Notes from the visit to the garage-equipment distributor, for the design office.

Their customers are vehicle mechanics and maintenance fitters. They want long-nose locking pliers: a hand tool that reaches a pin, clip or sheet edge in a tight place, grips it, and stays locked when the hand lets go. Today their people hold such parts with ordinary pliers and lose the use of one hand.

What they ask for:

- Volume: 200,000 a year, one size.
- Length when closed: no more than 185 mm, for their tool rolls. Mass: no more than 220 g.
- The nose has to enter a slot 8 mm wide to a depth of 25 mm.
- It must lock on anything from 0.5 mm sheet to work 30 mm thick, flat or round. The user sets the thickness by hand, and the setting must not drift. The tips should open to at least 50 mm to pass over flanges.
- Locked grip at the tips: at least 400 N, for no more than 150 N of squeeze on the handles.
- One finger frees it, with no more than 60 N.
- It should also nip soft steel tie wire up to 1.5 mm.
- Some users will squeeze with 300 N on solid work. Nothing may break or take a lasting bend.
- It lives in damp vans and is used with oily hands. The gripping faces must still bite after years on mild steel and spring clips. No electrical insulation is claimed.

It fits no other equipment; it only has to suit the hand and the work.

The maker is a general hand-tool factory. Between its own shops and its regular suppliers it can get castings, machined and sintered parts, mouldings in plastic and rubber, welding and brazing, sheet work, forgings, wire parts, heat treatment, coatings and standard fasteners.

## Design

**What the grip asks of the linkage**

I design for 500 N at the tips, to have something over the 400 N asked. The squeeze may be only 150 N. With a 70 mm jaw, the 185 mm limit leaves 115 mm behind the pivot. A plain lever then gives 150 × 115 / 70 = 246 N, even with the hand at the very end. To reach 400 N with the hand centred 45 mm from the end, the jaw must shrink to about 38 mm. The 25 mm nose would leave 13 mm for both cutter and pivot. Plain pliers with a ratchet are therefore out.

I take an over-centre toggle. Its leverage climbs steeply at the end of the stroke, and it locks by itself. The moving jaw turns on pivot A in a frame that is also the fixed handle. The moving handle is pinned to the jaw at B, 24.6 mm from A. A link is pinned in that handle at C, 20.1 mm from B, and its tail P bears on an adjusting screw, 53 mm from C.

The tips stand 70.5 mm from A, so 500 N makes 35.3 N·m. With the jaws shut, the line from B to P passes 19.3 mm from A, so the thrust is 35.3 / 0.0193 = 1.82 kN. For a 300 N squeeze I estimate up to 6 kN, which is about 1.65 kN at the tips. That is the load to survive.

**How far past centre**

C goes 0.6 mm past the line and stops when a hump on the link lands on the release lever. The thrust then holds the tool shut with 1,820 × 0.6 = 1.1 N·m about C, or about 57 N on the lever's nose, 19 mm away. Going 1.2 mm past would double that, and raise the finger force with it. The hump bears 17 mm ahead of the lever's pin and the paddle ends 48 mm behind it, a leverage of 2.8. That leaves about 20 N before friction; I expect about 45 N with it.

**Setting the thickness**

Moving P along the frame sets the locked gap. The screw has 13.35 mm of travel, which locks the tips from touching to about 35 mm and opens them to 58 mm. M6 × 1 has a lead angle of 3.4 degrees, so the thrust alone can't turn it.

The link could be pinned to a sliding block. Instead, I give it a round foot of 3.5 mm radius that sits in the corner between the screw's point and the frame's back. The thrust leans toward that back, so the foot stays seated, and a block and pin are saved. A peg on the link behind inturned lips on the frame stops the tail falling out.

The thread needs length. Tapping a flap of the 1.5 mm sheet would give one and a half turns. A nut 8.5 mm long, brazed into the frame's end, keeps about 5.8 mm engaged at the widest setting.

**A frame that holds the link inside it**

A forged channel needs walls of 2 mm or more at the edge, and draft makes them about 3 mm on average, twice what folded sheet needs. That adds some 47 mm² of section over the 70 mm between jaw and nut, or 26 g, and uses up the whole 220 g. I fold the frame from 1.5 mm C45, 7 mm wide inside.

At 22 mm behind A the thrust bends it with 1.82 kN × 15.1 mm = 27.5 N·m. On a modulus of 111 mm³, with the direct pull added, that is about 280 MPa at the edge. With 6 kN it is about 930 MPa, and about 1,200 MPa with the link's tail furthest back, so the frame is hardened to 46 HRC, with a yield near 1,350 MPa. The lips grow out of the edge on a rounded ramp, since a relief notch would sit on the most stressed line.

**Two jaws, one of them part of the frame**

Both jaws are 42CrMo4, drop forged and hardened to 50 HRC. The noses taper from about 4.6 mm wide at the tip to 7.0 mm at 25 mm depth, inside the 8 mm slot. Forging asks for 6 degrees of draft and rounded edges. All teeth run straight across, so one broach cuts a whole face: 24 fine grooves at 1.35 mm pitch for flat work, then six coarse ones in a shallow hollow for round work.

The cutter sits behind the teeth, about 20 mm from A, where 35.3 N·m gives 1.76 kN. A 1.5 mm wire at a shear strength of 400 MPa needs about 0.7 kN. The fixed jaw's cutting face leans back 0.6 degrees, so the tips meet first and leave about 0.2 mm at the blade.

The fixed jaw could be riveted into the channel, but 0.1 mm of play over rivets 15 mm apart is almost 0.5 mm at the tips. I braze it. Its tang is 6.96 mm thick, a gap of 0.02 mm a side. Copper survives the later hardening heat, so jaw and frame are quenched and tempered as one.

**Handle, lever and small parts**

The moving handle is pressed from 1.5 mm C45. It is 7 mm wide inside at the fork round the jaw, 3.3 mm at the waist round the 3 mm link, and 9 mm where the lever lies. The lever is pressed from the same sheet; the link is blanked from 3 mm C45 and hardened. The screw is cold headed and rolled, with its point hardened. Three headed rivets of 4.85 mm run in 5 mm holes. A spring of 0.7 mm wire opens the jaw and keeps the link on the screw.

The grips are polypropylene mouldings, pushed on from the rear over tight ribs until a barb snaps into the steel. The one bought part is the lever's pivot, an ISO 8752 spring pin, 2.5 × 12. The steel parts I make are nickel plated against damp, and the hardened ones baked afterwards.

**Order of assembly**

Slide the fixed jaw in from the front to two dimples, set the nut in the rear, and braze. Ream pivot A, tap the nut, harden, temper and plate. Hook the spring on the frame's tab and push the fixed grip on. Pin the lever and rivet the link into the moving handle. Feed the link's tail through the grip's slot, 12 mm ahead of its place, and slide it back behind the lips. Add the moving jaw, set rivets A and B, and hook the spring into the jaw. Push on the moving grip, then run in the screw.

**Check against the brief**

- Volume, 200,000 a year: not shown; the shops' cycle times and tool life have to be worked out.
- Length, 185 mm: met, 167 mm closed, and about 179 mm locked with the screw set for the thickest work.
- Mass, 220 g: met, 195 g.
- Slot, 8 × 25 mm: met, 7.0 mm wide at that depth.
- Locking from 0.5 to 30 mm: the range is met, from touching to about 35 mm. At 30 mm the faces stand 25 degrees or more apart, so the hold on thick work, flat or round, is to be tested. It takes friction of about tan 12.3° = 0.22, more than oily steel gives, so unless the teeth bite, the faces need a new angle.
- Setting does not drift: to be tested; the thread locks itself.
- Opening, 50 mm: met only with the screw backed out, 58 mm. Set for thin sheet, the tips open to about 26 mm, which misses it. More would spread the handles, already about 120 mm apart at their ends, beyond a hand's reach. So I need your answer before release: may the user back the screw out about nine turns to pass a flange, then run it in again?
- 400 N for a 150 N squeeze: to be tested; I estimate under 100 N for 500 N.
- Release, 60 N: to be tested; I estimate 45 N at 500 N of grip. After a 300 N squeeze it takes about three times as much, which misses it. That is 45 × 1,650 / 500 = 149 N, so before release the lever must get enough leverage to bring it down to 60 N, and its paddle room for the longer stroke. The model doesn't have this change yet: it still has the lever with a leverage of 2.8, and lacks the extra paddle room.
- 1.5 mm wire: to be tested. The blade shuts fully only at about 600 N on the tips, so fine strands need a tighter setting.
- 300 N squeeze: to be tested. I estimate 930 to 1,200 MPa at the frame's edge. Spots at the rims of pivot A and the barb's hole, and at the screw's thread root, may reach yield. The link's foot will bed in, and the soft rivets may. The brief allows no lasting bend, so before release the foot needs a broader bearing and the rivets harder steel. I must also work out the other spots, tooth roots included, and thicken any that yield.
- Damp and oily use, and bite over years: to be tested. Spring clips can be as hard as the teeth; if they blunt them, the teeth must be hardened beyond 50 HRC.

Some weak spots stay open. The jaws lie 9.5 degrees off the screw's axis. The spring pulls with only 2.7 N at the widest opening; whether that holds the handle open has to be worked out, and the spring stiffened if not. The moving jaw has 0.1 mm of float a side, and rocked by hand its tip can stand further off; if thin pins slip, its fit must be tightened. The fixed grip's lower rear corners are about 3.4 mm thick and may show sink; if so, they must be cored out.

design.py (build123d, millimetres) builds the pieces and their assembly, and ends with product, the parts list, where each made piece names the folder of its shop programs. Its other words: bodies: what moves as one, the first standing still; joins: how the copies of a body hold; joints: a tree, each at 0 in the pose drawn; after: joints that move first; holds_by: the pair that keeps a setting, or hand, or load; stops: copies that meet at the end of a range; loops: pins that close a linkage; couples: gears, screws, belts and cables; springs: their two ends; order: each copy with the way it comes from, and how far; show: about six seconds of the product at work; stands: false if it is held, hung or bolted down; yearly: how many are made in a year; spec: the ratings, loads, sizes and flows of such a product; turn: leaves its place by turning.

FILE: design.py
"""Long-nose locking pliers, lying open on their side. Each flat piece has its middle plane at z = 0."""
from math import atan2, cos, degrees, hypot, radians, sqrt, tan

from build123d import *


# Linkage. A: jaw in the frame, B: handle on the jaw, C: link in the handle, P: the link's tail on the screw.
JAW_TILT, OPENING, HANDLE_TILT = 9.5, 21.5, -45.5
B_IN_JAW, C_IN_HANDLE, LINK = (-9.6, -22.6), (18, 9), 53
OVER_CENTRE = 0.6  # of C, locked
SCREW_IN, SHUT, BACK_OFF = 0.5, 0.72, 12.85  # the screw's travel: in, out until the locked tips just meet, and out to the widest opening
PIVOT, PIVOT_PLAY = 5, 0.15  # rivet shanks
HEAD_D, HEAD_H = 6.8, 1.5
SHEET = 1.5

# Jaws: origin at A, the closed faces along -x. Outlines are (x, y, corner radius).
PLATE, DRAFT, EDGE_R, TIP_X = 6.8, 6, 0.8, -70.5
NOSE = [(-71, -0.6, 4.1, 4.6, 1.2), (-22, 0.6, 13.1, 9.2, 2.8)]  # x, face, back, width, radius of the back
STEP_AT, STEP_R = (-35, 0.5), 11.5  # where the nose steps down to the plate
GROUND_X = STEP_AT[0] + STEP_R
FINE_PITCH, FINE_TEETH, FACE_ANGLE = 1.35, 24, 2
COARSE_PITCH, COARSE_ROOTS = 2.1, (2.6, 2.9, 3.0, 2.9, 2.7, 2.3)
BROACH_T = 12  # the body of a broach, behind its edge
CUTTER_X, BEVEL, ANVIL_L, ANVIL_W, ANVIL_H = (-23, -13.5), 35, 6.5, 2.2, 3
LEAD = 0.6  # degrees by which the tips meet before the wire cutter, which shuts as the noses spring
FIXED_PLATE = [(-36, 9.6, 1.5), (-36, 4, 1.5), (-26.5, 4, 1), (-23.5, -0.4, 1.3), (-13, -0.4, 3)]
MOVING_PLATE = [(-36, -4, 1.5), (-36, -9.8, 1.5), (-23, -12.3, 12), (-18.2, -20, 20), (-11.8, -29.4, 5), (-3.4, -25.6, 5), (-3.8, -18.6, 2), (0.7, -15.2, 3),
                (0.1, -7, 3), (7.4, -2.4, 5.5), (3.6, 6.6, 5.5), (-4.6, 5, 4), (-6, 0, 1.5), (-23.7, 0, 1.3), (-26.5, -4, 1)]  # the lug round A
EYE_AT, EYE_D, DISH_D, DISH_FLOOR_D, WEB = (-2.6, -12.5), 3, 10.4, 6.4, 2.2
PANEL_AT, PANEL_ANGLE, PANEL_L, PANEL_W, PANEL_DEPTH = (-16.2, -10.2), -30, 14.4, 6.2, 0.6

# Fixed handle: origin at A, the screw along x.
CHANNEL, FOLD_R, K_FACTOR = 7, 2.25, 0.43  # one width all along, so that the screw runs clear of the walls
BACK_Y = 11.5  # the back is one straight fold, in line with the screw
HALF, FLAT = CHANNEL / 2, CHANNEL / 2 - FOLD_R
TRACK_Y = BACK_Y - SHEET  # the inside of the back, on which the link's tail slides
SCREW_Y, FOLD_Y = TRACK_Y - HALF, TRACK_Y - FOLD_R
FRONT_X, END_X = -19.6, 84
NUT_L, NUT_H = 8.5, 8.5
LIP_X, LIP_RAMP, RAMP_R, LIP_ANGLE, LIP_L = 45, 9, 20, 43, 1.6  # lips that grow out of the walls' edges, keep the link in and wrap the nut
WALL = [(FRONT_X, 6, 6), (-16.6, -2.5, 14), (-12.2, -9.8, 6), (22, -2.2, 80)]
END_Y = TRACK_Y - NUT_H + FOLD_R  # under the grip the walls taper in one straight line to the nut, and the lips fold along it
TAPER = atan2(END_Y - WALL[-1][1], END_X - WALL[-1][0])
LIP_Y = END_Y - (END_X - LIP_X) * tan(TAPER)
DIMPLE_AT, DIMPLE_D, DIMPLE_H = (-14.9, 2.6), 2, 0.6  # pressed before the jaw goes in, not staked after
GROOVE_PLAY, GROOVE_L, GROOVE_FILLET = 0.3, 14, 0.5  # the tang's milled grooves clear the dimples at floor and flanks
GROOVE_R, GROOVE_DEPTH = DIMPLE_D / 2 + DIMPLE_H, DIMPLE_H + GROOVE_PLAY
GROOVE_X, GROOVE_W = DIMPLE_AT[0] - GROOVE_R, 2 * (GROOVE_R + GROOVE_PLAY)
LUG_ROOM = 7.2  # from A to the tang, which stands well clear of the moving jaw where both stay as forged
TANG = [(-LUG_ROOM, 1.2, 2), (-LUG_ROOM, LUG_ROOM, 4.4), (6, LUG_ROOM, 1.5), (6, TRACK_Y + 0.3, 1.5), (-21, TRACK_Y + 0.3, 8)]  # of the fixed jaw; it runs on over the moving jaw's lug
BRAZE_GAP = 0.02
TANG_T = CHANNEL - 2 * BRAZE_GAP
TAB_AT, TAB_W, TAB_L = (31, 5.3), 1.8, 4  # the spring's tab

# Moving handle: origin at B, x along it when locked.
HANDLE_R, WAIST, HANDLE_W, HANDLE_END = 1.2, 3.3, 9, 96.7  # it widens toward the grip to take a pressed lever
HANDLE_BACK = [(-9, -15.6, 0), (24, 3.4, 30), (100, -10, 0)]
CREASE_X = 8  # the joggle behind the fork is coined sharp on the outside
HANDLE_WIDTHS = [(-9, CHANNEL, 0), (CREASE_X, CHANNEL, 3), (11.2, WAIST, 3), (23, WAIST, 12), (37.5, HANDLE_W, 25), (100, HANDLE_W, 0)]  # x, inside width, radius
HANDLE_SIDE = [(-6.2, 2.5, 4.8), (23, 16.8, 17), (47, 8.5, 10), (56, 11.7, 7), (70, 0, 20), (HANDLE_END, -6.8, 1), (HANDLE_END, -16, 0),
               (15.5, -16, 0), (7.7, -2.5, 1.5), (-3.1, -6.2, 4.8)]
PIN_AT, PIN_D, PIN_WALL, PIN_FIT = (54, 6.7), 2.5, 0.5, 0.08  # spring pin ISO 8752, 2.8 across when free, drawn as fitted and without its slit

# Release lever: origin at its pin.
LEVER_TILT, LEVER_DROP, LEVER_R, NOSE_X, NOSE_W = -3.7, 5, 0.8, -18, 4.2  # pivot and nose
LEVER_END, PADDLE_W, LEVER_SWING = 48, 8.7, 6.6
LEVER_W, LEVER_HOLE = PADDLE_W - 2 * SHEET, PIN_D + 0.3
LEVER_X = (NOSE_X - 3, LEVER_END + 3)  # as pressed, before its ends are trimmed
LEVER_BACK = [(LEVER_X[0], -LEVER_DROP, 0), (36, -LEVER_DROP, 40), (LEVER_X[1], -LEVER_DROP - 1.5, 0)]
LEVER_WIDTHS = [(LEVER_X[0], NOSE_W, 0), (-9, LEVER_W, 20), (LEVER_X[1], LEVER_W, 0)]
LEVER_SIDE = [(NOSE_X, -10, 0), (NOSE_X, -3.4, 0), (-14.5, -3.4, 5), (-1, 4.8, 4), (13, -1.2, 25), (33, -3.2, 20), (36, -3.2, 10), (LEVER_X[1], -4.7, 0), (LEVER_X[1], -10, 0)]

# Toggle link: origin at C, P along x.
LINK_T = 3
TAIL_R = HALF  # a round foot, in the corner between the channel's back and the middle of the screw's point
TAIL_ARCS = [(86, 7), (7, -72)]  # the directions in which its flanks face
PEG_AT, PEG_D, PEG_H = (LINK - 3.2, -0.5), 3.6, 1.5  # it stays behind the lip even when the open handle is pulled and draws the tail forward
LINK_TOP = [(-8.7, 3.4, 2), (-2.8, 5.2, 5), (15.5, 4.7, 1.5), (19.4, 1.6, 4.5), (24, 5, 1.5), (34, 4.7, 20)]
LINK_BOTTOM = [(47.4, -5.6, 4), (41.5, -2.5, 4), (24.6, -4.4, 4), (21.8, -12, 2.5), (14.8, -12.35, 2.5), (12.2, -6.5, 4.5), (3.7, -6.5, 10), (-4.6, -4, 4)]  # the toe ahead of C, which stops the open handle

# Adjusting screw, M6 x 1.
THREAD, PITCH, SHANK_L, KNOB_D, KNOB_L, KNOB_EDGE = 6, 1, 24.5, 11.6, 6, 0.7
POINT_D, POINT_L = 4.5, 1  # dog point
KNURLS, KNURL_DEPTH, KNURL_TWIST = 20, 0.25, 42

# Return spring.
WIRE, COIL_R, COILS, LEG_R, FRONT_LEG, HOOK_TAIL = 0.7, 2.05, 18.25, 0.9, 6.5, 4
REAR_LEG, SPRING_STRETCH = 1.5, 7.4
HOOK_IN_EYE, HOOK_PLAY = 0.55, 0.05

# A row is x, y of its lower point, x, y of its upper point, and its width.
FIXED_GRIP = [(25.6, -4.4, 11.6, 13.6, 12), (27, -6.2, 9.8, 15.6, 15.2), (29.5, -6.4, 13.5, 16.8, 15.6), (32.5, -6, 19, 18.9, 15.8), (36, -5.5, 24, 16, 15.6),
              (41, -5.1, 33, 15, 15.4), (50, -4.7, 47, 15, 15.4), (65, -4.1, 65, 15.1, 15.4), (76, -3.8, 76, 15.2, 15.4), (83, -3.6, 83, 15.3, 15.4),
              (86, -3.5, 86, 15.3, 15.4), (86.2, -1.2, 86.2, 13, 11)]
FIXED_NOTCHES = [(40.5, 15.1), (55, 15.1), (69.5, 15.1)]
SLOT_W, SLOT_END, END_HOLE = 5.4, 70.5, 8.8
BRIDGE_X, BRIDGE_T = (25.5, 28.6), 1.5  # across the slot; kept short, so that it fits the link's notch
FLOOR_Y, LEDGE_Z, LEDGE_DROP = -2.5, 2.1, 3.75  # the floor, and its two ledges, which follow the lips
MOVING_GRIP = [(14.6, -1.6, 20.6, 10.4, 13.6), (13.6, -2.8, 21.2, 11.8, 14.8), (16.3, -4.6, 23.6, 13.1, 15.4), (21, -5.2, 28, 14.2, 15.6), (27, -2.5, 34, 13.6, 15.4),
               (37, -2.6, 41, 11.3, 15.2), (47, -3.2, 49, 7.9, 15), (58, -4, 58, 5.5, 14.8), (69, -3.6, 69.5, 5.6, 14.6), (75, -3.3, 75.5, 2.6, 14.4),
               (79.4, -2.6, 79.6, 0.8, 10.5), (80, -1.5, 80, 0, 4)]
MOVING_NOTCHES = [(40.5, -2.8), (53.5, -3.7), (66, -3.7)]
LEVER_SLOT, SLOT_FLOOR = PADDLE_W + 0.5, 2  # the paddle sinks into the slot to release
GRIP_ROOF = [(73.8, 2.9, 0), (46, 5.3, 0), (28, 15, 0)]
NOTCH_R, NOTCH_DEPTH, NOTCH_SWEEP, GRIP_BEVEL = 4, 1, 16, 1.3
GRIP_LEAN = 0.02  # draft from the parting line
CORE_LEAN, RIB_W, GRIP_FIT = 0.01, 1.2, 0.04  # the grips' rooms are drafted, and straight ribs hold the steel tight
FIXED_RIB_Y, MOVING_RIB_Y, FLARE_Y = 4.5, 3.4, 14  # the side ribs, and the hollow in the fixed grip's flare
BARB_D, BARB_H, BARB_HOLE = 4.7, 0.75, 5  # each grip's barb snaps into a hole in its handle's back
FIXED_BARB_X, MOVING_BARB_X = 46, 67.5  # the fixed grip's barb stands over the slot, where the sleeve springs open, and ahead of the link's track
FIXED_BARB_H, LAND_W = 0.5, BARB_D + 0.2  # it is the lower of the two, and a flat land runs from it to the screw's hole
LIE_Z = 7.8

SUB, KEEP = Mode.SUBTRACT, Mode.INTERSECT


def polar(length, angle):
    return Vector(length, 0).rotate(Axis.Z, angle)


def heading(v):
    return degrees(atan2(v.Y, v.X))


def profile(corners):
    """A sketch inside corners (x, y, radius)."""
    with BuildSketch() as sketch:
        with BuildLine():
            FilletPolyline([c[:2] for c in corners], radius=[c[2] for c in corners], close=True)
        make_face()
    return sketch.sketch


def prism(corners, plane, length):
    """A profile on a plane, drawn out by length to both sides."""
    with BuildPart() as part:
        with BuildSketch(plane):
            add(profile(corners))
        extrude(amount=length, both=True)
    return part.part


def tooth_roots():
    """The roots of the 90 degree grooves, from the tip."""
    fine = [(TIP_X + FINE_PITCH * (k + 0.5), FINE_PITCH * (0.5 + k * tan(radians(FACE_ANGLE)))) for k in range(FINE_TEETH)]
    return fine + [(TIP_X + FINE_PITCH * FINE_TEETH + COARSE_PITCH * (k + 0.5), y) for k, y in enumerate(COARSE_ROOTS)]


def tooth_line(lead=0):
    """The edge of the broach that cuts the teeth and the wire cutter's face, which it sets back by the angle lead."""
    roots = tooth_roots()
    line = [(roots[0][0] - roots[0][1] - BROACH_T, -BROACH_T), roots[0]]
    for (x0, y0), (x1, y1) in zip(roots, roots[1:]):
        fall = (x1 - x0 + y0 - y1) / 2
        line += [(x0 + fall, y0 - fall), (x1, y1)]
    heel, end, rise = sum(roots[-1]), CUTTER_X[1] + 4, -tan(radians(lead))
    return [*line, (heel - heel * rise, heel * rise), (end, end * rise), (end, -BROACH_T)]


def seat_section():
    """Of the broach that shapes the tang's back to the inside of the channel: (y, z), as the jaw lies in the handle."""
    half = [(TRACK_Y - BRAZE_GAP, HALF, FOLD_R), (FOLD_Y - 0.5, HALF, 0), (FOLD_Y - 0.5, HALF + 1, 0), (TRACK_Y + BROACH_T, HALF + 1, 0)]
    return half + [(a, -b, radius) for a, b, radius in reversed(half)]


def nose(top):
    """The upper half of a jaw's forged nose, on +y; it steps down to the plate's face at top."""
    lean = tan(radians(DRAFT))
    with BuildPart() as part:
        for x, face, back, width, r in NOSE:
            z = width / 2
            with BuildSketch(Plane.YZ.offset(x)):
                add(profile([(face, 0, 0), (back, 0, 0), (back - z * lean, z, r), (face + z * lean, z, 0)]))
        loft()
        split(bisect_by=Plane((TIP_X, 0, 0), z_dir=(1, 0, -lean)))
        with BuildSketch(Plane(STEP_AT, x_dir=polar(1, -20), z_dir=polar(1, -110))):
            add(profile([(STEP_R + top * lean, 0, 0), (STEP_R, top, 1), (STEP_R - 2.5, top + 2.5, 0), (25, top + 2.5, 0), (25, 0, 0)]))
        revolve(axis=Axis(STEP_AT, (0, 0, 1)), revolution_arc=120, mode=SUB)
    return part.part


def plate(corners, top, stock):
    """The upper half of a jaw's forged plate. Its stock runs out toward the nose, where the wheel stops."""
    with BuildPart() as part:
        extrude(profile(corners), top + stock)
        draft(part.faces().filter_by(Axis.Z, reverse=True), Plane.XY, DRAFT)
        fillet(part.faces().sort_by(Axis.Z)[-1].edges(), EDGE_R)
        if stock:
            add(prism([(TIP_X, top, 0), (GROUND_X, top, 0), (GROUND_X + 5, top + 1, 0), (TIP_X, top + 1, 0)], Plane.XZ, 40), mode=SUB)
    return part.part


def fixed_forging(stock=0):
    """The upper half of the fixed jaw before it is cut; stock lies on the faces that are ground."""
    z, tang = ANVIL_W / 2, [(*tuple(Vector(x, y).rotate(Axis.Z, -JAW_TILT))[:2], r) for x, y, r in TANG]
    with BuildPart() as part:
        add(plate(FIXED_PLATE + tang, TANG_T / 2, stock))
        with BuildSketch(Plane.XY.offset(z)):  # the anvil is thinned from both sides
            with Locations((CUTTER_X[0] + ANVIL_L / 2, 0)):
                RectangleRounded(ANVIL_L, 2 * ANVIL_H, 1)
        extrude(amount=3, taper=-BEVEL, mode=SUB)
        fillet([e for e in part.edges().filter_by_position(Axis.Z, z - 0.01, z + 0.01) if e.center().Y > 0.5], 0.8)
        add(nose(TANG_T / 2))
    return part.part


def moving_forging(stock=0):
    """The upper half of the moving jaw before it is cut; stock lies on the faces that are ground."""
    (x0, x1), rise = CUTTER_X, tan(radians(BEVEL))
    with BuildPart() as part:
        add(plate(MOVING_PLATE, PLATE / 2, stock))
        with BuildSketch(Plane.XY.offset(2 * stock - rise)):  # blade, bevelled from both sides
            with Locations(((x0 + x1) / 2, 1)):
                Rectangle(x1 - x0 - 1, 1, align=(Align.CENTER, Align.MIN))
        with BuildSketch(Plane.XY.offset(2 * stock + 5 * rise)):
            with Locations(((x0 + x1) / 2, -5)):
                Rectangle(x1 - x0 + 1, 7, align=(Align.CENTER, Align.MIN))
        loft(mode=SUB)
        with Locations((*EYE_AT, WEB / 2)):  # dish for the spring's hook
            Cone(DISH_FLOOR_D / 2, DISH_D - DISH_FLOOR_D / 2, PLATE - WEB, align=(Align.CENTER, Align.CENTER, Align.MIN), mode=SUB)
        with BuildSketch(Plane.XY.offset(PLATE / 2 - PANEL_DEPTH)):  # sunk panel
            with Locations(PANEL_AT):
                SlotOverall(PANEL_L - 2 * PANEL_DEPTH, PANEL_W - 2 * PANEL_DEPTH, rotation=PANEL_ANGLE)
        extrude(amount=2 * PANEL_DEPTH, taper=-45, mode=SUB)
        add(nose(PLATE / 2).mirror(Plane.XZ))
    return part.part


def groove():
    """In the tang's upper face, as the jaw lies in the handle. Only its end meets the handle's dimple."""
    with BuildPart() as part:
        with BuildSketch(Plane.XY.offset(TANG_T / 2 - GROOVE_DEPTH)):
            with Locations((GROOVE_X, DIMPLE_AT[1])):
                RectangleRounded(GROOVE_L, GROOVE_W, GROOVE_R, align=(Align.MIN, Align.CENTER))
        extrude(amount=2 * GROOVE_DEPTH)
        fillet(part.faces().sort_by(Axis.Z)[0].edges(), GROOVE_FILLET)
    return part.part


def make_fixed_jaw():
    with BuildPart() as part:
        add(fixed_forging())
        add(Rot(Z=-JAW_TILT) * groove(), mode=SUB)
        mirror(about=Plane.XY)
        add(prism([(*p, 0) for p in tooth_line(LEAD)], Plane.XY, 6), mode=SUB)
        add(Rot(Z=-JAW_TILT) * prism(seat_section(), Plane.YZ, -GROUND_X), mode=SUB)
    return part.part


def make_moving_jaw():
    with BuildPart() as part:
        add(moving_forging())
        mirror(about=Plane.XY)
        add(prism([(x, -y, 0) for x, y in tooth_line()], Plane.XY, 6), mode=SUB)
        with Locations((0, 0), B_IN_JAW):
            Hole(PIVOT / 2)
        with Locations(EYE_AT):
            Hole(EYE_D / 2)
    return part.part


def allowance(angle):
    """The length of sheet that a bend takes."""
    return radians(angle) * (FOLD_R + K_FACTOR * SHEET)


def curl(start, way, angle, leg):
    """The section of the sheet where it bends to the right through angle and runs on for leg; start lies on the inside."""
    hub = Vector(start) + polar(FOLD_R, way - 90)
    with BuildSketch() as sketch:
        with BuildLine():
            ends = []
            for r in (FOLD_R, FOLD_R + SHEET):
                arc = CenterArc(hub, r, way + 90, -angle)
                ends.append((arc @ 0, PolarLine(arc @ 1, leg, way - angle) @ 1))
            Line(ends[0][0], ends[1][0])
            Line(ends[0][1], ends[1][1])
        make_face()
    return sketch.sketch


def across(x):
    return Plane((x, 0, 0), x_dir=(0, 1, 0), z_dir=(1, 0, 0))


LIP_FLAT = allowance(LIP_ANGLE) + LIP_L
ON_EDGE = Pos(LIP_X, LIP_Y) * Rot(Z=degrees(TAPER))  # the place of the lips


def ramp(width):
    """How far along the wall's edge the lip has grown to this width: a straight slant in the flat, rounded at its foot."""
    slant = atan2(LIP_FLAT, LIP_RAMP)
    if width < RAMP_R * (1 - cos(slant)):
        return sqrt(width * (2 * RAMP_R - width)) - RAMP_R * tan(slant / 2)
    return width / tan(slant)


def lip():
    """The inturned edge of the upper wall, along x."""
    with BuildPart() as part:
        with BuildSketch(across(ramp(0))):
            add(curl((0, HALF), 0, LIP_ANGLE, LIP_L).mirror(Plane.YZ))
        extrude(amount=END_X)
        for angle, leg in [*((LIP_ANGLE * (k / 5) ** 2, 0) for k in range(6)), (LIP_ANGLE, 2 * LIP_L)]:
            with BuildSketch(across(ramp(allowance(angle) + leg)) * Pos(0, FLAT) * Rot(Z=angle)):
                with Locations((-leg, FOLD_R)):
                    Rectangle(6, 6, align=(Align.MAX, Align.CENTER))
        loft(ruled=True, mode=SUB)
    return part.part


def make_fixed_handle():
    up, bottom = (Align.CENTER, Align.CENTER, Align.MIN), HALF - DIMPLE_H
    with BuildPart() as part:
        with BuildSketch(across(FRONT_X)):  # half of the channel
            add(curl((FOLD_Y, HALF), 0, 90, FLAT))
            with Locations((FOLD_Y, HALF)):
                Rectangle(20, SHEET, align=(Align.MAX, Align.MIN))
        extrude(amount=END_X - FRONT_X)
        add(prism([(FRONT_X, 13, 0), *WALL, (END_X, END_Y, 0), (END_X, 13, 0)], Plane.XY, 6), mode=KEEP)
        add(split(ON_EDGE * lip(), across(END_X), Keep.BOTTOM, Mode.PRIVATE))
        for z, mode in ((bottom, Mode.ADD), (bottom + SHEET, SUB)):  # the dimple that locates the jaw
            with Locations((*DIMPLE_AT, z)):
                Cone(DIMPLE_D / 2, DIMPLE_D / 2 + DIMPLE_H, DIMPLE_H, align=up, mode=mode)
        mirror(about=Plane.XY)
        with Locations((*TAB_AT, -HALF)):  # the spring's tab is lanced from the lower wall and bent across the channel
            Box(allowance(90) + TAB_L, TAB_W, 2 * SHEET, align=(Align.MIN, Align.CENTER, Align.CENTER), mode=SUB)
        with BuildSketch(Plane((*TAB_AT, -HALF), x_dir=(1, 0, 0), z_dir=(0, 1, 0))):
            add(curl((0, 0), 0, 90, TAB_L))
        extrude(amount=TAB_W / 2, both=True)
        Hole(PIVOT / 2)
        with BuildSketch(Plane.XZ.offset(-BACK_Y)):  # for the grip's barb
            with Locations((FIXED_BARB_X, 0)):
                Circle(BARB_HOLE / 2)
        extrude(amount=HALF, mode=SUB)
    return part.part


def make_nut():
    """Origin on the screw's axis, at the nut's front face."""
    with BuildPart() as part:
        with BuildSketch(across(0)):
            with Locations((HALF - NUT_H / 2, 0)):
                RectangleRounded(NUT_H, CHANNEL, FOLD_R)
            Circle(THREAD / 2, mode=SUB)
        extrude(amount=NUT_L)
    return part.part

def trough(back, widths, r, inset=0, top=25):
    """The solid inside a pressed channel's outer skin, or with inset = SHEET inside its inner skin. back and widths are (x, y or inside width, radius)."""
    slope = lambda a, b: atan2(b[1] - a[1], b[0] - a[0])
    first, last = slope(*back[:2]), slope(*back[1:])
    knee = Vector(back[1][:2]) + polar(inset / cos((first - last) / 2), 90 + degrees(first + last) / 2)
    (x0, y0, _), (x1, y1, _) = back[0], back[2]
    floor = [(x0, y0 + inset / cos(first), 0), (knee.X, knee.Y, back[1][2] + inset), (x1, y1 + inset / cos(last), 0)]
    side = [(x, w / 2 + SHEET, 0 if x == CREASE_X and not inset else radius) for x, w, radius in widths]
    with BuildPart() as part:
        add(prism([*floor, (x1, top, 0), (x0, top, 0)], Plane.XY, 8))
        with BuildSketch(Plane.XZ):
            add(profile(side + [(x, -z, radius) for x, z, radius in reversed(side)]))
            offset(amount=-inset)
        extrude(amount=40, both=True, mode=KEEP)
        corners = [e for e in part.edges() if abs(e.center().Z) > 1 and e.center().Y < top - 1 and e.bounding_box().size.X > 0.01]
        fillet(corners, r + SHEET - inset)
    return part.part


GRIP_SLOPE = heading(Vector(HANDLE_BACK[2][:2]) - Vector(HANDLE_BACK[1][:2]))

ON_HANDLE = Pos(*HANDLE_BACK[1][:2]) * Rot(Z=GRIP_SLOPE)  # the place of the moving grip
BARB_HOLE_AT = (ON_HANDLE * Pos(MOVING_BARB_X, BARB_H / 2)).position


def make_moving_handle():
    with BuildPart() as part:
        add(trough(HANDLE_BACK, HANDLE_WIDTHS, HANDLE_R))
        add(trough(HANDLE_BACK, HANDLE_WIDTHS, HANDLE_R, SHEET), mode=SUB)
        add(prism(HANDLE_SIDE, Plane.XY, 8), mode=KEEP)
        with Locations((0, 0), C_IN_HANDLE):
            Hole(PIVOT / 2)
        with Locations(PIN_AT):
            Hole(PIN_D / 2)
        with BuildSketch(Plane.XZ):  # for the grip's barb
            with Locations((BARB_HOLE_AT.X, 0)):
                Circle(BARB_HOLE / 2)
        extrude(amount=16, mode=SUB)
    return part.part


def make_release_lever():
    z, x = PADDLE_W / 2 + 0.1, LEVER_X[0]
    with BuildPart() as part:
        add(trough(LEVER_BACK, LEVER_WIDTHS, LEVER_R))
        add(trough(LEVER_BACK, LEVER_WIDTHS, LEVER_R, SHEET), mode=SUB)
        add(prism(LEVER_SIDE, Plane.XY, 8), mode=KEEP)
        add(prism([(x, -z, 0), (LEVER_END, -z, z - 0.2), (LEVER_END, z, z - 0.2), (x, z, 0)], Plane.XZ, 20), mode=KEEP)
        Hole(LEVER_HOLE / 2)
    return part.part


def link_outline():
    tail = [Vector(LINK, 0) + polar(TAIL_R / cos(radians(a - b) / 2), (a + b) / 2) for a, b in TAIL_ARCS]
    return [*LINK_TOP, *((p.X, p.Y, TAIL_R - 0.01) for p in tail), *LINK_BOTTOM]


def make_toggle_link():
    with BuildPart() as part:
        add(prism(link_outline(), Plane.XY, LINK_T / 2))
        Hole(PIVOT / 2)
        with Locations((*PEG_AT, (LINK_T + PEG_H) / 2)):  # half-sheared peg behind the handle's lip
            Cylinder(PEG_D / 2, PEG_H)
        with Locations((*PEG_AT, (PEG_H - LINK_T) / 2)):
            Cylinder(PEG_D / 2, PEG_H, mode=SUB)
    return part.part


def make_adjusting_screw():
    r, knob, end = THREAD / 2, KNOB_D / 2, SHANK_L + KNOB_L
    with BuildPart() as part:
        with BuildSketch(Plane.XZ):
            add(profile([(0, 0, 0), (POINT_D / 2, 0, 0), (POINT_D / 2, POINT_L, 0), (r, POINT_L + r - POINT_D / 2, 0), (r, SHANK_L, 0), (knob, SHANK_L, KNOB_EDGE), (knob, end, KNOB_EDGE), (0, end, 0)]))
        revolve()
        star = [polar(knob + 0.1 - k % 2 * (KNURL_DEPTH + 0.1), k * 180 / KNURLS) for k in range(2 * KNURLS)]
        ring = Pos(Z=SHANK_L) * Face(Wire.make_circle(knob + 1), [Wire.make_polygon(star)])
        for hand in (1, -1):  # diamond knurl
            add(Solid.extrude_linear_with_rotation(ring, (0, 0, SHANK_L), (0, 0, KNOB_L), hand * KNURL_TWIST), mode=SUB)
    return part.part


def rivet_section(grip):
    """As set, with a domed head at each end."""
    r, z = (PIVOT - PIVOT_PLAY) / 2, grip / 2
    head = [(r, z, 0), (HEAD_D / 2, z, 0), (HEAD_D / 2, z + 0.6 * HEAD_H, 0.9), (HEAD_D / 6, z + HEAD_H, 7), (0, z + HEAD_H, 0)]
    return profile(head + [(x, -y, radius) for x, y, radius in reversed(head)])


def make_rivet(grip):
    with BuildPart() as part:
        with BuildSketch(Plane.XZ):
            add(rivet_section(grip))
        revolve()
    return part.part


def make_lever_pin():
    with BuildPart() as part:
        Cylinder((PIN_D + PIN_FIT) / 2, HANDLE_W + 2 * SHEET)
        Hole(PIN_D / 2 - PIN_WALL)
    return part.part


# The linkage as it lies open. The link's tail rests on the channel's back.
jaw_angle = JAW_TILT + OPENING
B = Vector(B_IN_JAW).rotate(Axis.Z, jaw_angle)
C = B + Vector(C_IN_HANDLE).rotate(Axis.Z, HANDLE_TILT)
P = Vector(C.X + sqrt(LINK**2 - (SCREW_Y - C.Y) ** 2), SCREW_Y)

# The spring pulls from the jaw's eye to the tab; its rear hook lies on both of the tab's corners.
eye = Vector(EYE_AT).rotate(Axis.Z, jaw_angle)
loop = Vector(TAB_AT) + Vector(FOLD_R + SHEET - sqrt((COIL_R - WIRE / 2 - HOOK_PLAY) ** 2 - (TAB_W / 2) ** 2), 0)
pull = (loop - eye).normalized()
hook, seat = eye + pull * HOOK_IN_EYE, loop + pull * COIL_R
SPRING_L = (seat - hook).length


def make_spring():
    """The crowns of the hooks lie at z = 0 and z = SPRING_L, a quarter turn apart."""
    low, high = COIL_R + FRONT_LEG, SPRING_L - COIL_R - REAR_LEG
    rise, skip = high - low - 2 * LEG_R, 30  # each leg takes the last degrees of the coil
    with BuildLine() as path:
        coil = Helix(rise / (COILS - skip / 180), rise, COIL_R, center=(0, 0, low + LEG_R), mode=Mode.PRIVATE).rotate(Axis.Z, skip)
        add(coil)
        for end, way, leg, crown, tail in ((0, -1, low, COIL_R, HOOK_TAIL), (1, 1, high, SPRING_L - COIL_R, 0.5)):
            side, z = polar(COIL_R, 360 * COILS * end), Vector(0, 0, 1)
            Spline(coil @ end, side + z * leg, tangents=((coil % end) * way, z * way))
            Line(side + z * leg, side + z * crown)
            TangentArc(side + z * crown, z * crown - side, tangent=z * way)
            Line(z * crown - side, z * (crown - way * tail) - side)
    wire = path.wire()
    with BuildPart() as part:
        with BuildSketch(Plane(wire @ 0, z_dir=wire % 0)):
            Circle(WIRE / 2)
        sweep(path=wire)
    return part.part


def quarter(middle, u, v, fullness):
    """The edges of a grip's section from middle + u to middle + v: a rounded corner, or without fullness a bevelled one."""
    if fullness:
        return [Edge.make_bezier(*(middle + p for p in (u, u * (1 - GRIP_LEAN) + v * fullness, (u + v) * (1 + fullness) / 2, u * fullness + v, v)))]
    bevel = min(GRIP_BEVEL, 0.6 * u.length)
    return Wire.make_polygon([middle + p for p in (u, u * (1 - GRIP_LEAN) + v * (1 - bevel / v.length), u * (1 - bevel / u.length) + v, v)], close=False).edges()


def grip_body(rows, fullness):
    """A loft through sections on a smooth curve inside the rows. fullness: of the lower and upper corners."""
    for _ in range(2):
        rows = [rows[0], *([p + (q - p) * k for p, q in zip(a, b)] for a, b in zip(rows, rows[1:]) for k in (0.25, 0.75)), rows[-1]]
    wires = []
    for x0, y0, x1, y1, width in [rows[0], *rows[2:-2], rows[-1]]:
        low, high = Vector(x0, y0), Vector(x1, y1)
        middle = (low + high) / 2
        wires.append(Wire([edge for side in (1, -1) for end, k in zip((low, high), fullness) for edge in quarter(middle, end - middle, Vector(0, 0, side * width / 2), k)]))
    return Solid.make_loft(wires)


def notches(places, out):
    """Finger notches across a grip's back, which faces along out."""
    ring = Solid.make_torus(NOTCH_SWEEP, NOTCH_R, Plane((0, -out * (NOTCH_SWEEP - NOTCH_R + NOTCH_DEPTH), 0), x_dir=(0, -out, 0), z_dir=(1, 0, 0)))
    return [Pos(*at) * ring for at in places]


def barb(x, y, way, height=BARB_H):
    """A round stud at x on the face at y. It stands out along way, and its top is a ramp that falls toward the jaws."""
    r = BARB_D / 2
    with BuildPart() as part:
        with Locations((x, y)):
            Cylinder(r, 2 * height, rotation=(90, 0, 0))
        split(bisect_by=Plane((x - r, y - way * 0.1, 0), z_dir=(1, -way * 4, 0)))
    return part.part


def drafted(end, rows, z, radii):
    """A room that widens from its end toward the jaws. rows: (x, floor, roof); radii: of its lower and upper corners."""
    with BuildPart() as part:
        for x, y0, y1 in rows:
            play = CORE_LEAN * (end + 10 - x)
            half = [(y0 - play, z + play, radii[0]), (y1 + play, z + play, radii[1])]
            with BuildSketch(across(x)):
                add(profile(half + [(a, -b, r) for a, b, r in reversed(half)]))
        loft(ruled=True)
    return part.part


def ribs(places):
    """Ribs along x whose crests lie at (y, z) and face the way given."""
    return [across(0) * Pos(y, z) * Rot(Z=way) * Solid.make_box(4, RIB_W, END_X, Plane((-4, -RIB_W / 2, 0))) for y, z, way in places]


def fixed_grip_room():
    z = HALF + SHEET
    with BuildPart() as part:
        add(drafted(END_X, [(x, FLOOR_Y, y) for x, y in ((0, FLARE_Y), (20, FLARE_Y), (27, BACK_Y), (END_X, BACK_Y))], z, (1.5, FOLD_R + SHEET)))
        add(ribs([(FIXED_RIB_Y, z - GRIP_FIT, -90), (FIXED_RIB_Y, GRIP_FIT - z, 90), (BACK_Y, 0, 180)]), mode=SUB)
        with Locations((0, -LEDGE_DROP, z), (0, -LEDGE_DROP, -z)):  # the ledges meet the lips only at the end of the push, so that the steel can duck under the barb
            add(prism([(LIP_X, LIP_Y, 0), (END_X, END_Y, 0), (END_X, LIP_Y, 0)], Plane.XY, z - LEDGE_Z), mode=SUB)
        with Locations((FIXED_BARB_X, BACK_Y)):  # the land
            Box(END_X - FIXED_BARB_X, 1, LAND_W, align=(Align.MIN, Align.MIN, Align.CENTER), mode=SUB)
        add(barb(FIXED_BARB_X, BACK_Y, -1, FIXED_BARB_H), mode=SUB)
    return part.part


def fixed_grip_slot():
    """The slot for the link, bridged at the front."""
    (x0, x1), y, top = BRIDGE_X, FLOOR_Y - BRIDGE_T, FLOOR_Y + 2
    return prism([(0, -25, 0), (0, top, 0), (x0, top, 0), (x0, y, 0), (x1, y, 0), (x1, top, 0), (SLOT_END, top, 0), (SLOT_END, -25, 0)], Plane.XY, SLOT_W / 2)


def fixed_grip_hole():
    """The hole for the screw; it is long enough to show the barb's catch."""
    with BuildPart() as part:
        with BuildSketch(across(END_X)):
            SlotCenterPoint((SCREW_Y + 0.7, 0), (SCREW_Y, 0), END_HOLE)
        extrude(amount=25)
    return part.part


def fixed_grip_skin():
    return grip_body(FIXED_GRIP, (0.88, 0.66)).cut(*notches(FIXED_NOTCHES, 1))


def make_fixed_grip():
    with BuildPart() as part:
        add(fixed_grip_skin())
        add([fixed_grip_room(), fixed_grip_slot(), fixed_grip_hole()], mode=SUB)
    return part.part


def moving_grip_room():
    z, end = HANDLE_W / 2 + SHEET, GRIP_ROOF[0][0]
    with BuildPart() as part:
        add(drafted(end, [(0, 0, 20), (end, 0, 20)], z, (HANDLE_R + SHEET, 0)))
        add(prism([(0, -1, 0), (end, -1, 0), *GRIP_ROOF, (0, 16, 0)], Plane.XY, 8), mode=KEEP)
        add(drafted(end, [(0, 2, 20), (end, 2, 20)], LEVER_SLOT / 2, (0, 0)))
        add(ribs([(MOVING_RIB_Y, z - GRIP_FIT, -90), (MOVING_RIB_Y, GRIP_FIT - z, 90), *((0, s * (BARB_D + 1.5 * RIB_W) / 2, 0) for s in (1, -1))]), mode=SUB)
        add(barb(MOVING_BARB_X, 0, 1), mode=SUB)
        with Locations((end, SLOT_FLOOR)):
            Box(8, 6, LEVER_SLOT, align=(Align.MIN, Align.MIN, Align.CENTER))
    return part.part


def moving_grip_skin():
    return grip_body(MOVING_GRIP, (0.6, None)).cut(*notches(MOVING_NOTCHES, -1))


def make_moving_grip():
    with BuildPart() as part:
        add(moving_grip_skin())
        add(moving_grip_room(), mode=SUB)
    return part.part


if __name__ == "__main__":
    up = Pos(Z=LIE_Z)
    handle = up * Pos(B) * Rot(Z=HANDLE_TILT)
    long_rivet = make_rivet(CHANNEL + 2 * SHEET)
    assembly = Compound(children=[
        up * make_fixed_handle(),  # Fixed handle-1
        up * Rot(Z=JAW_TILT) * make_fixed_jaw(),  # Fixed jaw-1
        up * Pos(END_X - NUT_L, SCREW_Y) * make_nut(),  # Nut-1
        up * make_fixed_grip(),  # Fixed grip-1
        up * Rot(Z=jaw_angle) * make_moving_jaw(),  # Moving jaw-1
        handle * make_moving_handle(),  # Moving handle-1
        handle * ON_HANDLE * make_moving_grip(),  # Moving grip-1
        handle * Pos(*PIN_AT) * Rot(Z=LEVER_TILT) * make_release_lever(),  # Release lever-1
        handle * Pos(*PIN_AT) * make_lever_pin(),  # Lever pin-1
        up * Pos(C) * Rot(Z=heading(P - C)) * make_toggle_link(),  # Toggle link-1
        up * Pos(P.X + TAIL_R, SCREW_Y) * Rot(Y=90) * make_adjusting_screw(),  # Adjusting screw-1
        up * Location(Plane(hook, x_dir=(0, 0, 1), z_dir=pull)) * make_spring(),  # Spring-1
        *[up * Pos(at) * long_rivet for at in (Vector(), B)],  # Jaw rivet
        up * Pos(C) * make_rivet(WAIST + 2 * SHEET),  # Link rivet-1
    ])


def at(point):
    return [point.X, point.Y, LIE_Z]


def turn(travel):
    return travel / PITCH * 360


def made(name, material, finish="nickel", **more):
    return {name: {"folder": name.lower().replace(" ", "_"), "material": material, "finish": finish, **more}}


BC = hypot(*C_IN_HANDLE)
LOCK = heading(P - C) - heading(C - B) + degrees(OVER_CENTRE / BC + OVER_CENTRE / LINK)
Z, BLUE = [0, 0, 1], "#2447ad plastic"
pin = B + Vector(PIN_AT).rotate(Axis.Z, HANDLE_TILT)
rearward, inward = polar(1, HANDLE_TILT + GRIP_SLOPE), polar(1, HANDLE_TILT + 90)

product = {
    "name": "Long-nose locking pliers",
    "yearly": 200000,
    "stands": False,
    "pieces": {
        **made("Fixed handle", "steel C45"),
        **made("Nut", "mild steel S235", threads=[{"male": False, "d": THREAD, "pitch": PITCH, "from": [NUT_L, 0, 0], "to": [0, 0, 0]}]),
        **made("Fixed jaw", "alloy steel 42CrMo4"),
        **made("Moving jaw", "alloy steel 42CrMo4"),
        **made("Moving handle", "steel C45"),
        **made("Release lever", "steel C45"),
        **made("Toggle link", "steel C45"),
        **made("Adjusting screw", "steel C45", threads=[{"male": True, "d": THREAD, "pitch": PITCH, "from": [0, 0, POINT_L], "to": [0, 0, SHANK_L - 1.5 * PITCH]}]),
        **made("Spring", "spring steel", flexible=True),
        **made("Jaw rivet", "bolt steel 23MnB4", set=True),
        **made("Link rivet", "bolt steel 23MnB4", set=True),
        **made("Fixed grip", "PP", BLUE),
        **made("Moving grip", "PP", BLUE),
        "Lever pin": {"bought": "spring pin ISO 8752 2.5x12", "material": "spring steel", "finish": "blackened steel"},
    },
    "bodies": {
        "frame": ["Fixed handle-1", "Fixed jaw-1", "Nut-1", "Fixed grip-1", "Jaw rivet-1"],
        "jaw": ["Moving jaw-1"],
        "handle": ["Moving handle-1", "Moving grip-1", "Lever pin-1", "Jaw rivet-2", "Link rivet-1"],
        "link": ["Toggle link-1"],
        "lever": ["Release lever-1"],
        "screw": ["Adjusting screw-1"],
    },
    "joins": [
        ["Fixed jaw-1", "Fixed handle-1", "braze"],  # with copper, in the furnace, where a clip holds the tang on the channel's back
        ["Nut-1", "Fixed handle-1", "braze"],
        ["Jaw rivet-1", "Fixed handle-1", "stake"],  # the rivets' heads are spun down on the walls, to a stop that leaves the joints free
        ["Jaw rivet-2", "Moving handle-1", "stake"],
        ["Link rivet-1", "Moving handle-1", "stake"],
        ["Lever pin-1", "Moving handle-1", "press"],
        ["Fixed grip-1", "Fixed handle-1", "snap"],
        ["Moving grip-1", "Moving handle-1", "snap"],
    ],
    "joints": [
        # The range ends where the link's tail meets the nut; the screw itself runs on and comes out
        {"name": "adjust", "type": "screw", "on": "frame", "moves": "screw", "at": [END_X, SCREW_Y, LIE_Z], "axis": [1, 0, 0], "pitch": PITCH, "range": [turn(-SCREW_IN), turn(BACK_OFF)]},
        # The tail rests against the channel's back, and the lips only keep it from falling out
        {"name": "tail", "type": "turn-slide", "on": "frame", "moves": "link", "at": at(P), "axis": [1, 0, 0], "about": Z, "range": {"slide": [-SCREW_IN, BACK_OFF], "turn": [-24, 1]}},
        {"name": "squeeze", "type": "hinge", "on": "link", "moves": "handle", "at": at(C), "axis": Z, "range": [0, LOCK], "after": {"adjust": turn(SHUT)}},
        {"name": "jaw", "type": "hinge", "on": "frame", "moves": "jaw", "at": at(Vector()), "axis": Z},
        {"name": "release", "type": "hinge", "on": "handle", "moves": "lever", "at": at(pin), "axis": [0, 0, -1], "range": [0, LEVER_SWING], "holds_by": "hand"},
    ],
    "loops": [{"between": ["jaw", "handle"], "at": at(B), "axis": Z}],
    # Nothing meshes: the spring and the load keep the link's tail on the screw's tip, and it follows 1 mm a turn
    "couples": [{"follows": "tail.slide", "drive": "adjust", "ratio": PITCH / 360, "between": ["Toggle link-1", "Adjusting screw-1"]}],
    "stops": [
        {"joint": "tail.slide", "at": BACK_OFF, "between": ["Toggle link-1", "Nut-1"]},
        {"joint": "squeeze", "at": 0, "between": ["Toggle link-1", "Moving handle-1"]},
        {"joint": "squeeze", "at": LOCK, "between": ["Toggle link-1", "Release lever-1"]},
        {"joint": "release", "at": 0, "between": ["Release lever-1", "Moving handle-1"]},
        {"joint": "release", "at": LEVER_SWING, "between": ["Release lever-1", "Moving grip-1"]},
    ],
    "springs": [{"copy": "Spring-1", "from": ["jaw", at(hook)], "to": ["frame", at(seat)]}],
    "order": [
        {"put": ["Fixed handle-1"]},
        {"put": ["Fixed jaw-1"], "from": [-1, 0, 0], "travel": 30},
        {"put": ["Nut-1"], "from": [1, 0, 0], "travel": 10},
        {"put": ["Spring-1"], "from": [0, -1, 0], "travel": 25},  # hooked on the tab now, and stretched into the jaw's eye once the rivets are set
        {"put": ["Fixed grip-1"], "from": [1, 0, 0], "travel": 80},
        {"group": "toggle", "steps": [
            {"put": ["Moving handle-1"]},
            {"put": ["Release lever-1"], "from": inward, "travel": 20},
            {"put": ["Lever pin-1"], "from": Z, "travel": 14},
            {"put": ["Toggle link-1"], "from": inward, "travel": 20},
            {"put": ["Link rivet-1"], "from": Z, "travel": 15},
        ]},
        {"put": ["@toggle"], "path": [[-12, 0, 0], [0, -0.5, -0.8], [0, -30, 0]]},
        {"put": ["Moving jaw-1"], "from": polar(1, 251), "travel": 40},
        {"put": ["Jaw rivet-1", "Jaw rivet-2"], "from": Z, "travel": 15},
        {"put": ["Moving grip-1"], "from": rearward, "travel": 70},
        {"put": ["Adjusting screw-1"], "from": [1, 0, 0], "travel": 28},
    ],
    "spec": {
        "size": [165, None, None],
        "grams": 195,
        "work": [{"drive": "squeeze", "by": "hand", "out": "jaw", "travel": OPENING, "newtons": 500 * -TIP_X}],
        "loads": [{"joint": "squeeze", "newtons": 300}, {"joint": "release", "newtons": 150}],
    },
    "show": [
        {"move": {"adjust": turn(SHUT)}, "seconds": 0.5},
        {"move": {"squeeze": LOCK}, "seconds": 1.3},
        {"move": {"squeeze": LOCK - 8, "release": LEVER_SWING}, "seconds": 0.7},
        {"move": {"squeeze": 0, "release": 0}, "seconds": 0.7},
        {"move": {"adjust": turn(8)}, "seconds": 1.5},
        {"move": {"squeeze": LOCK}, "seconds": 1.3},
    ],
}
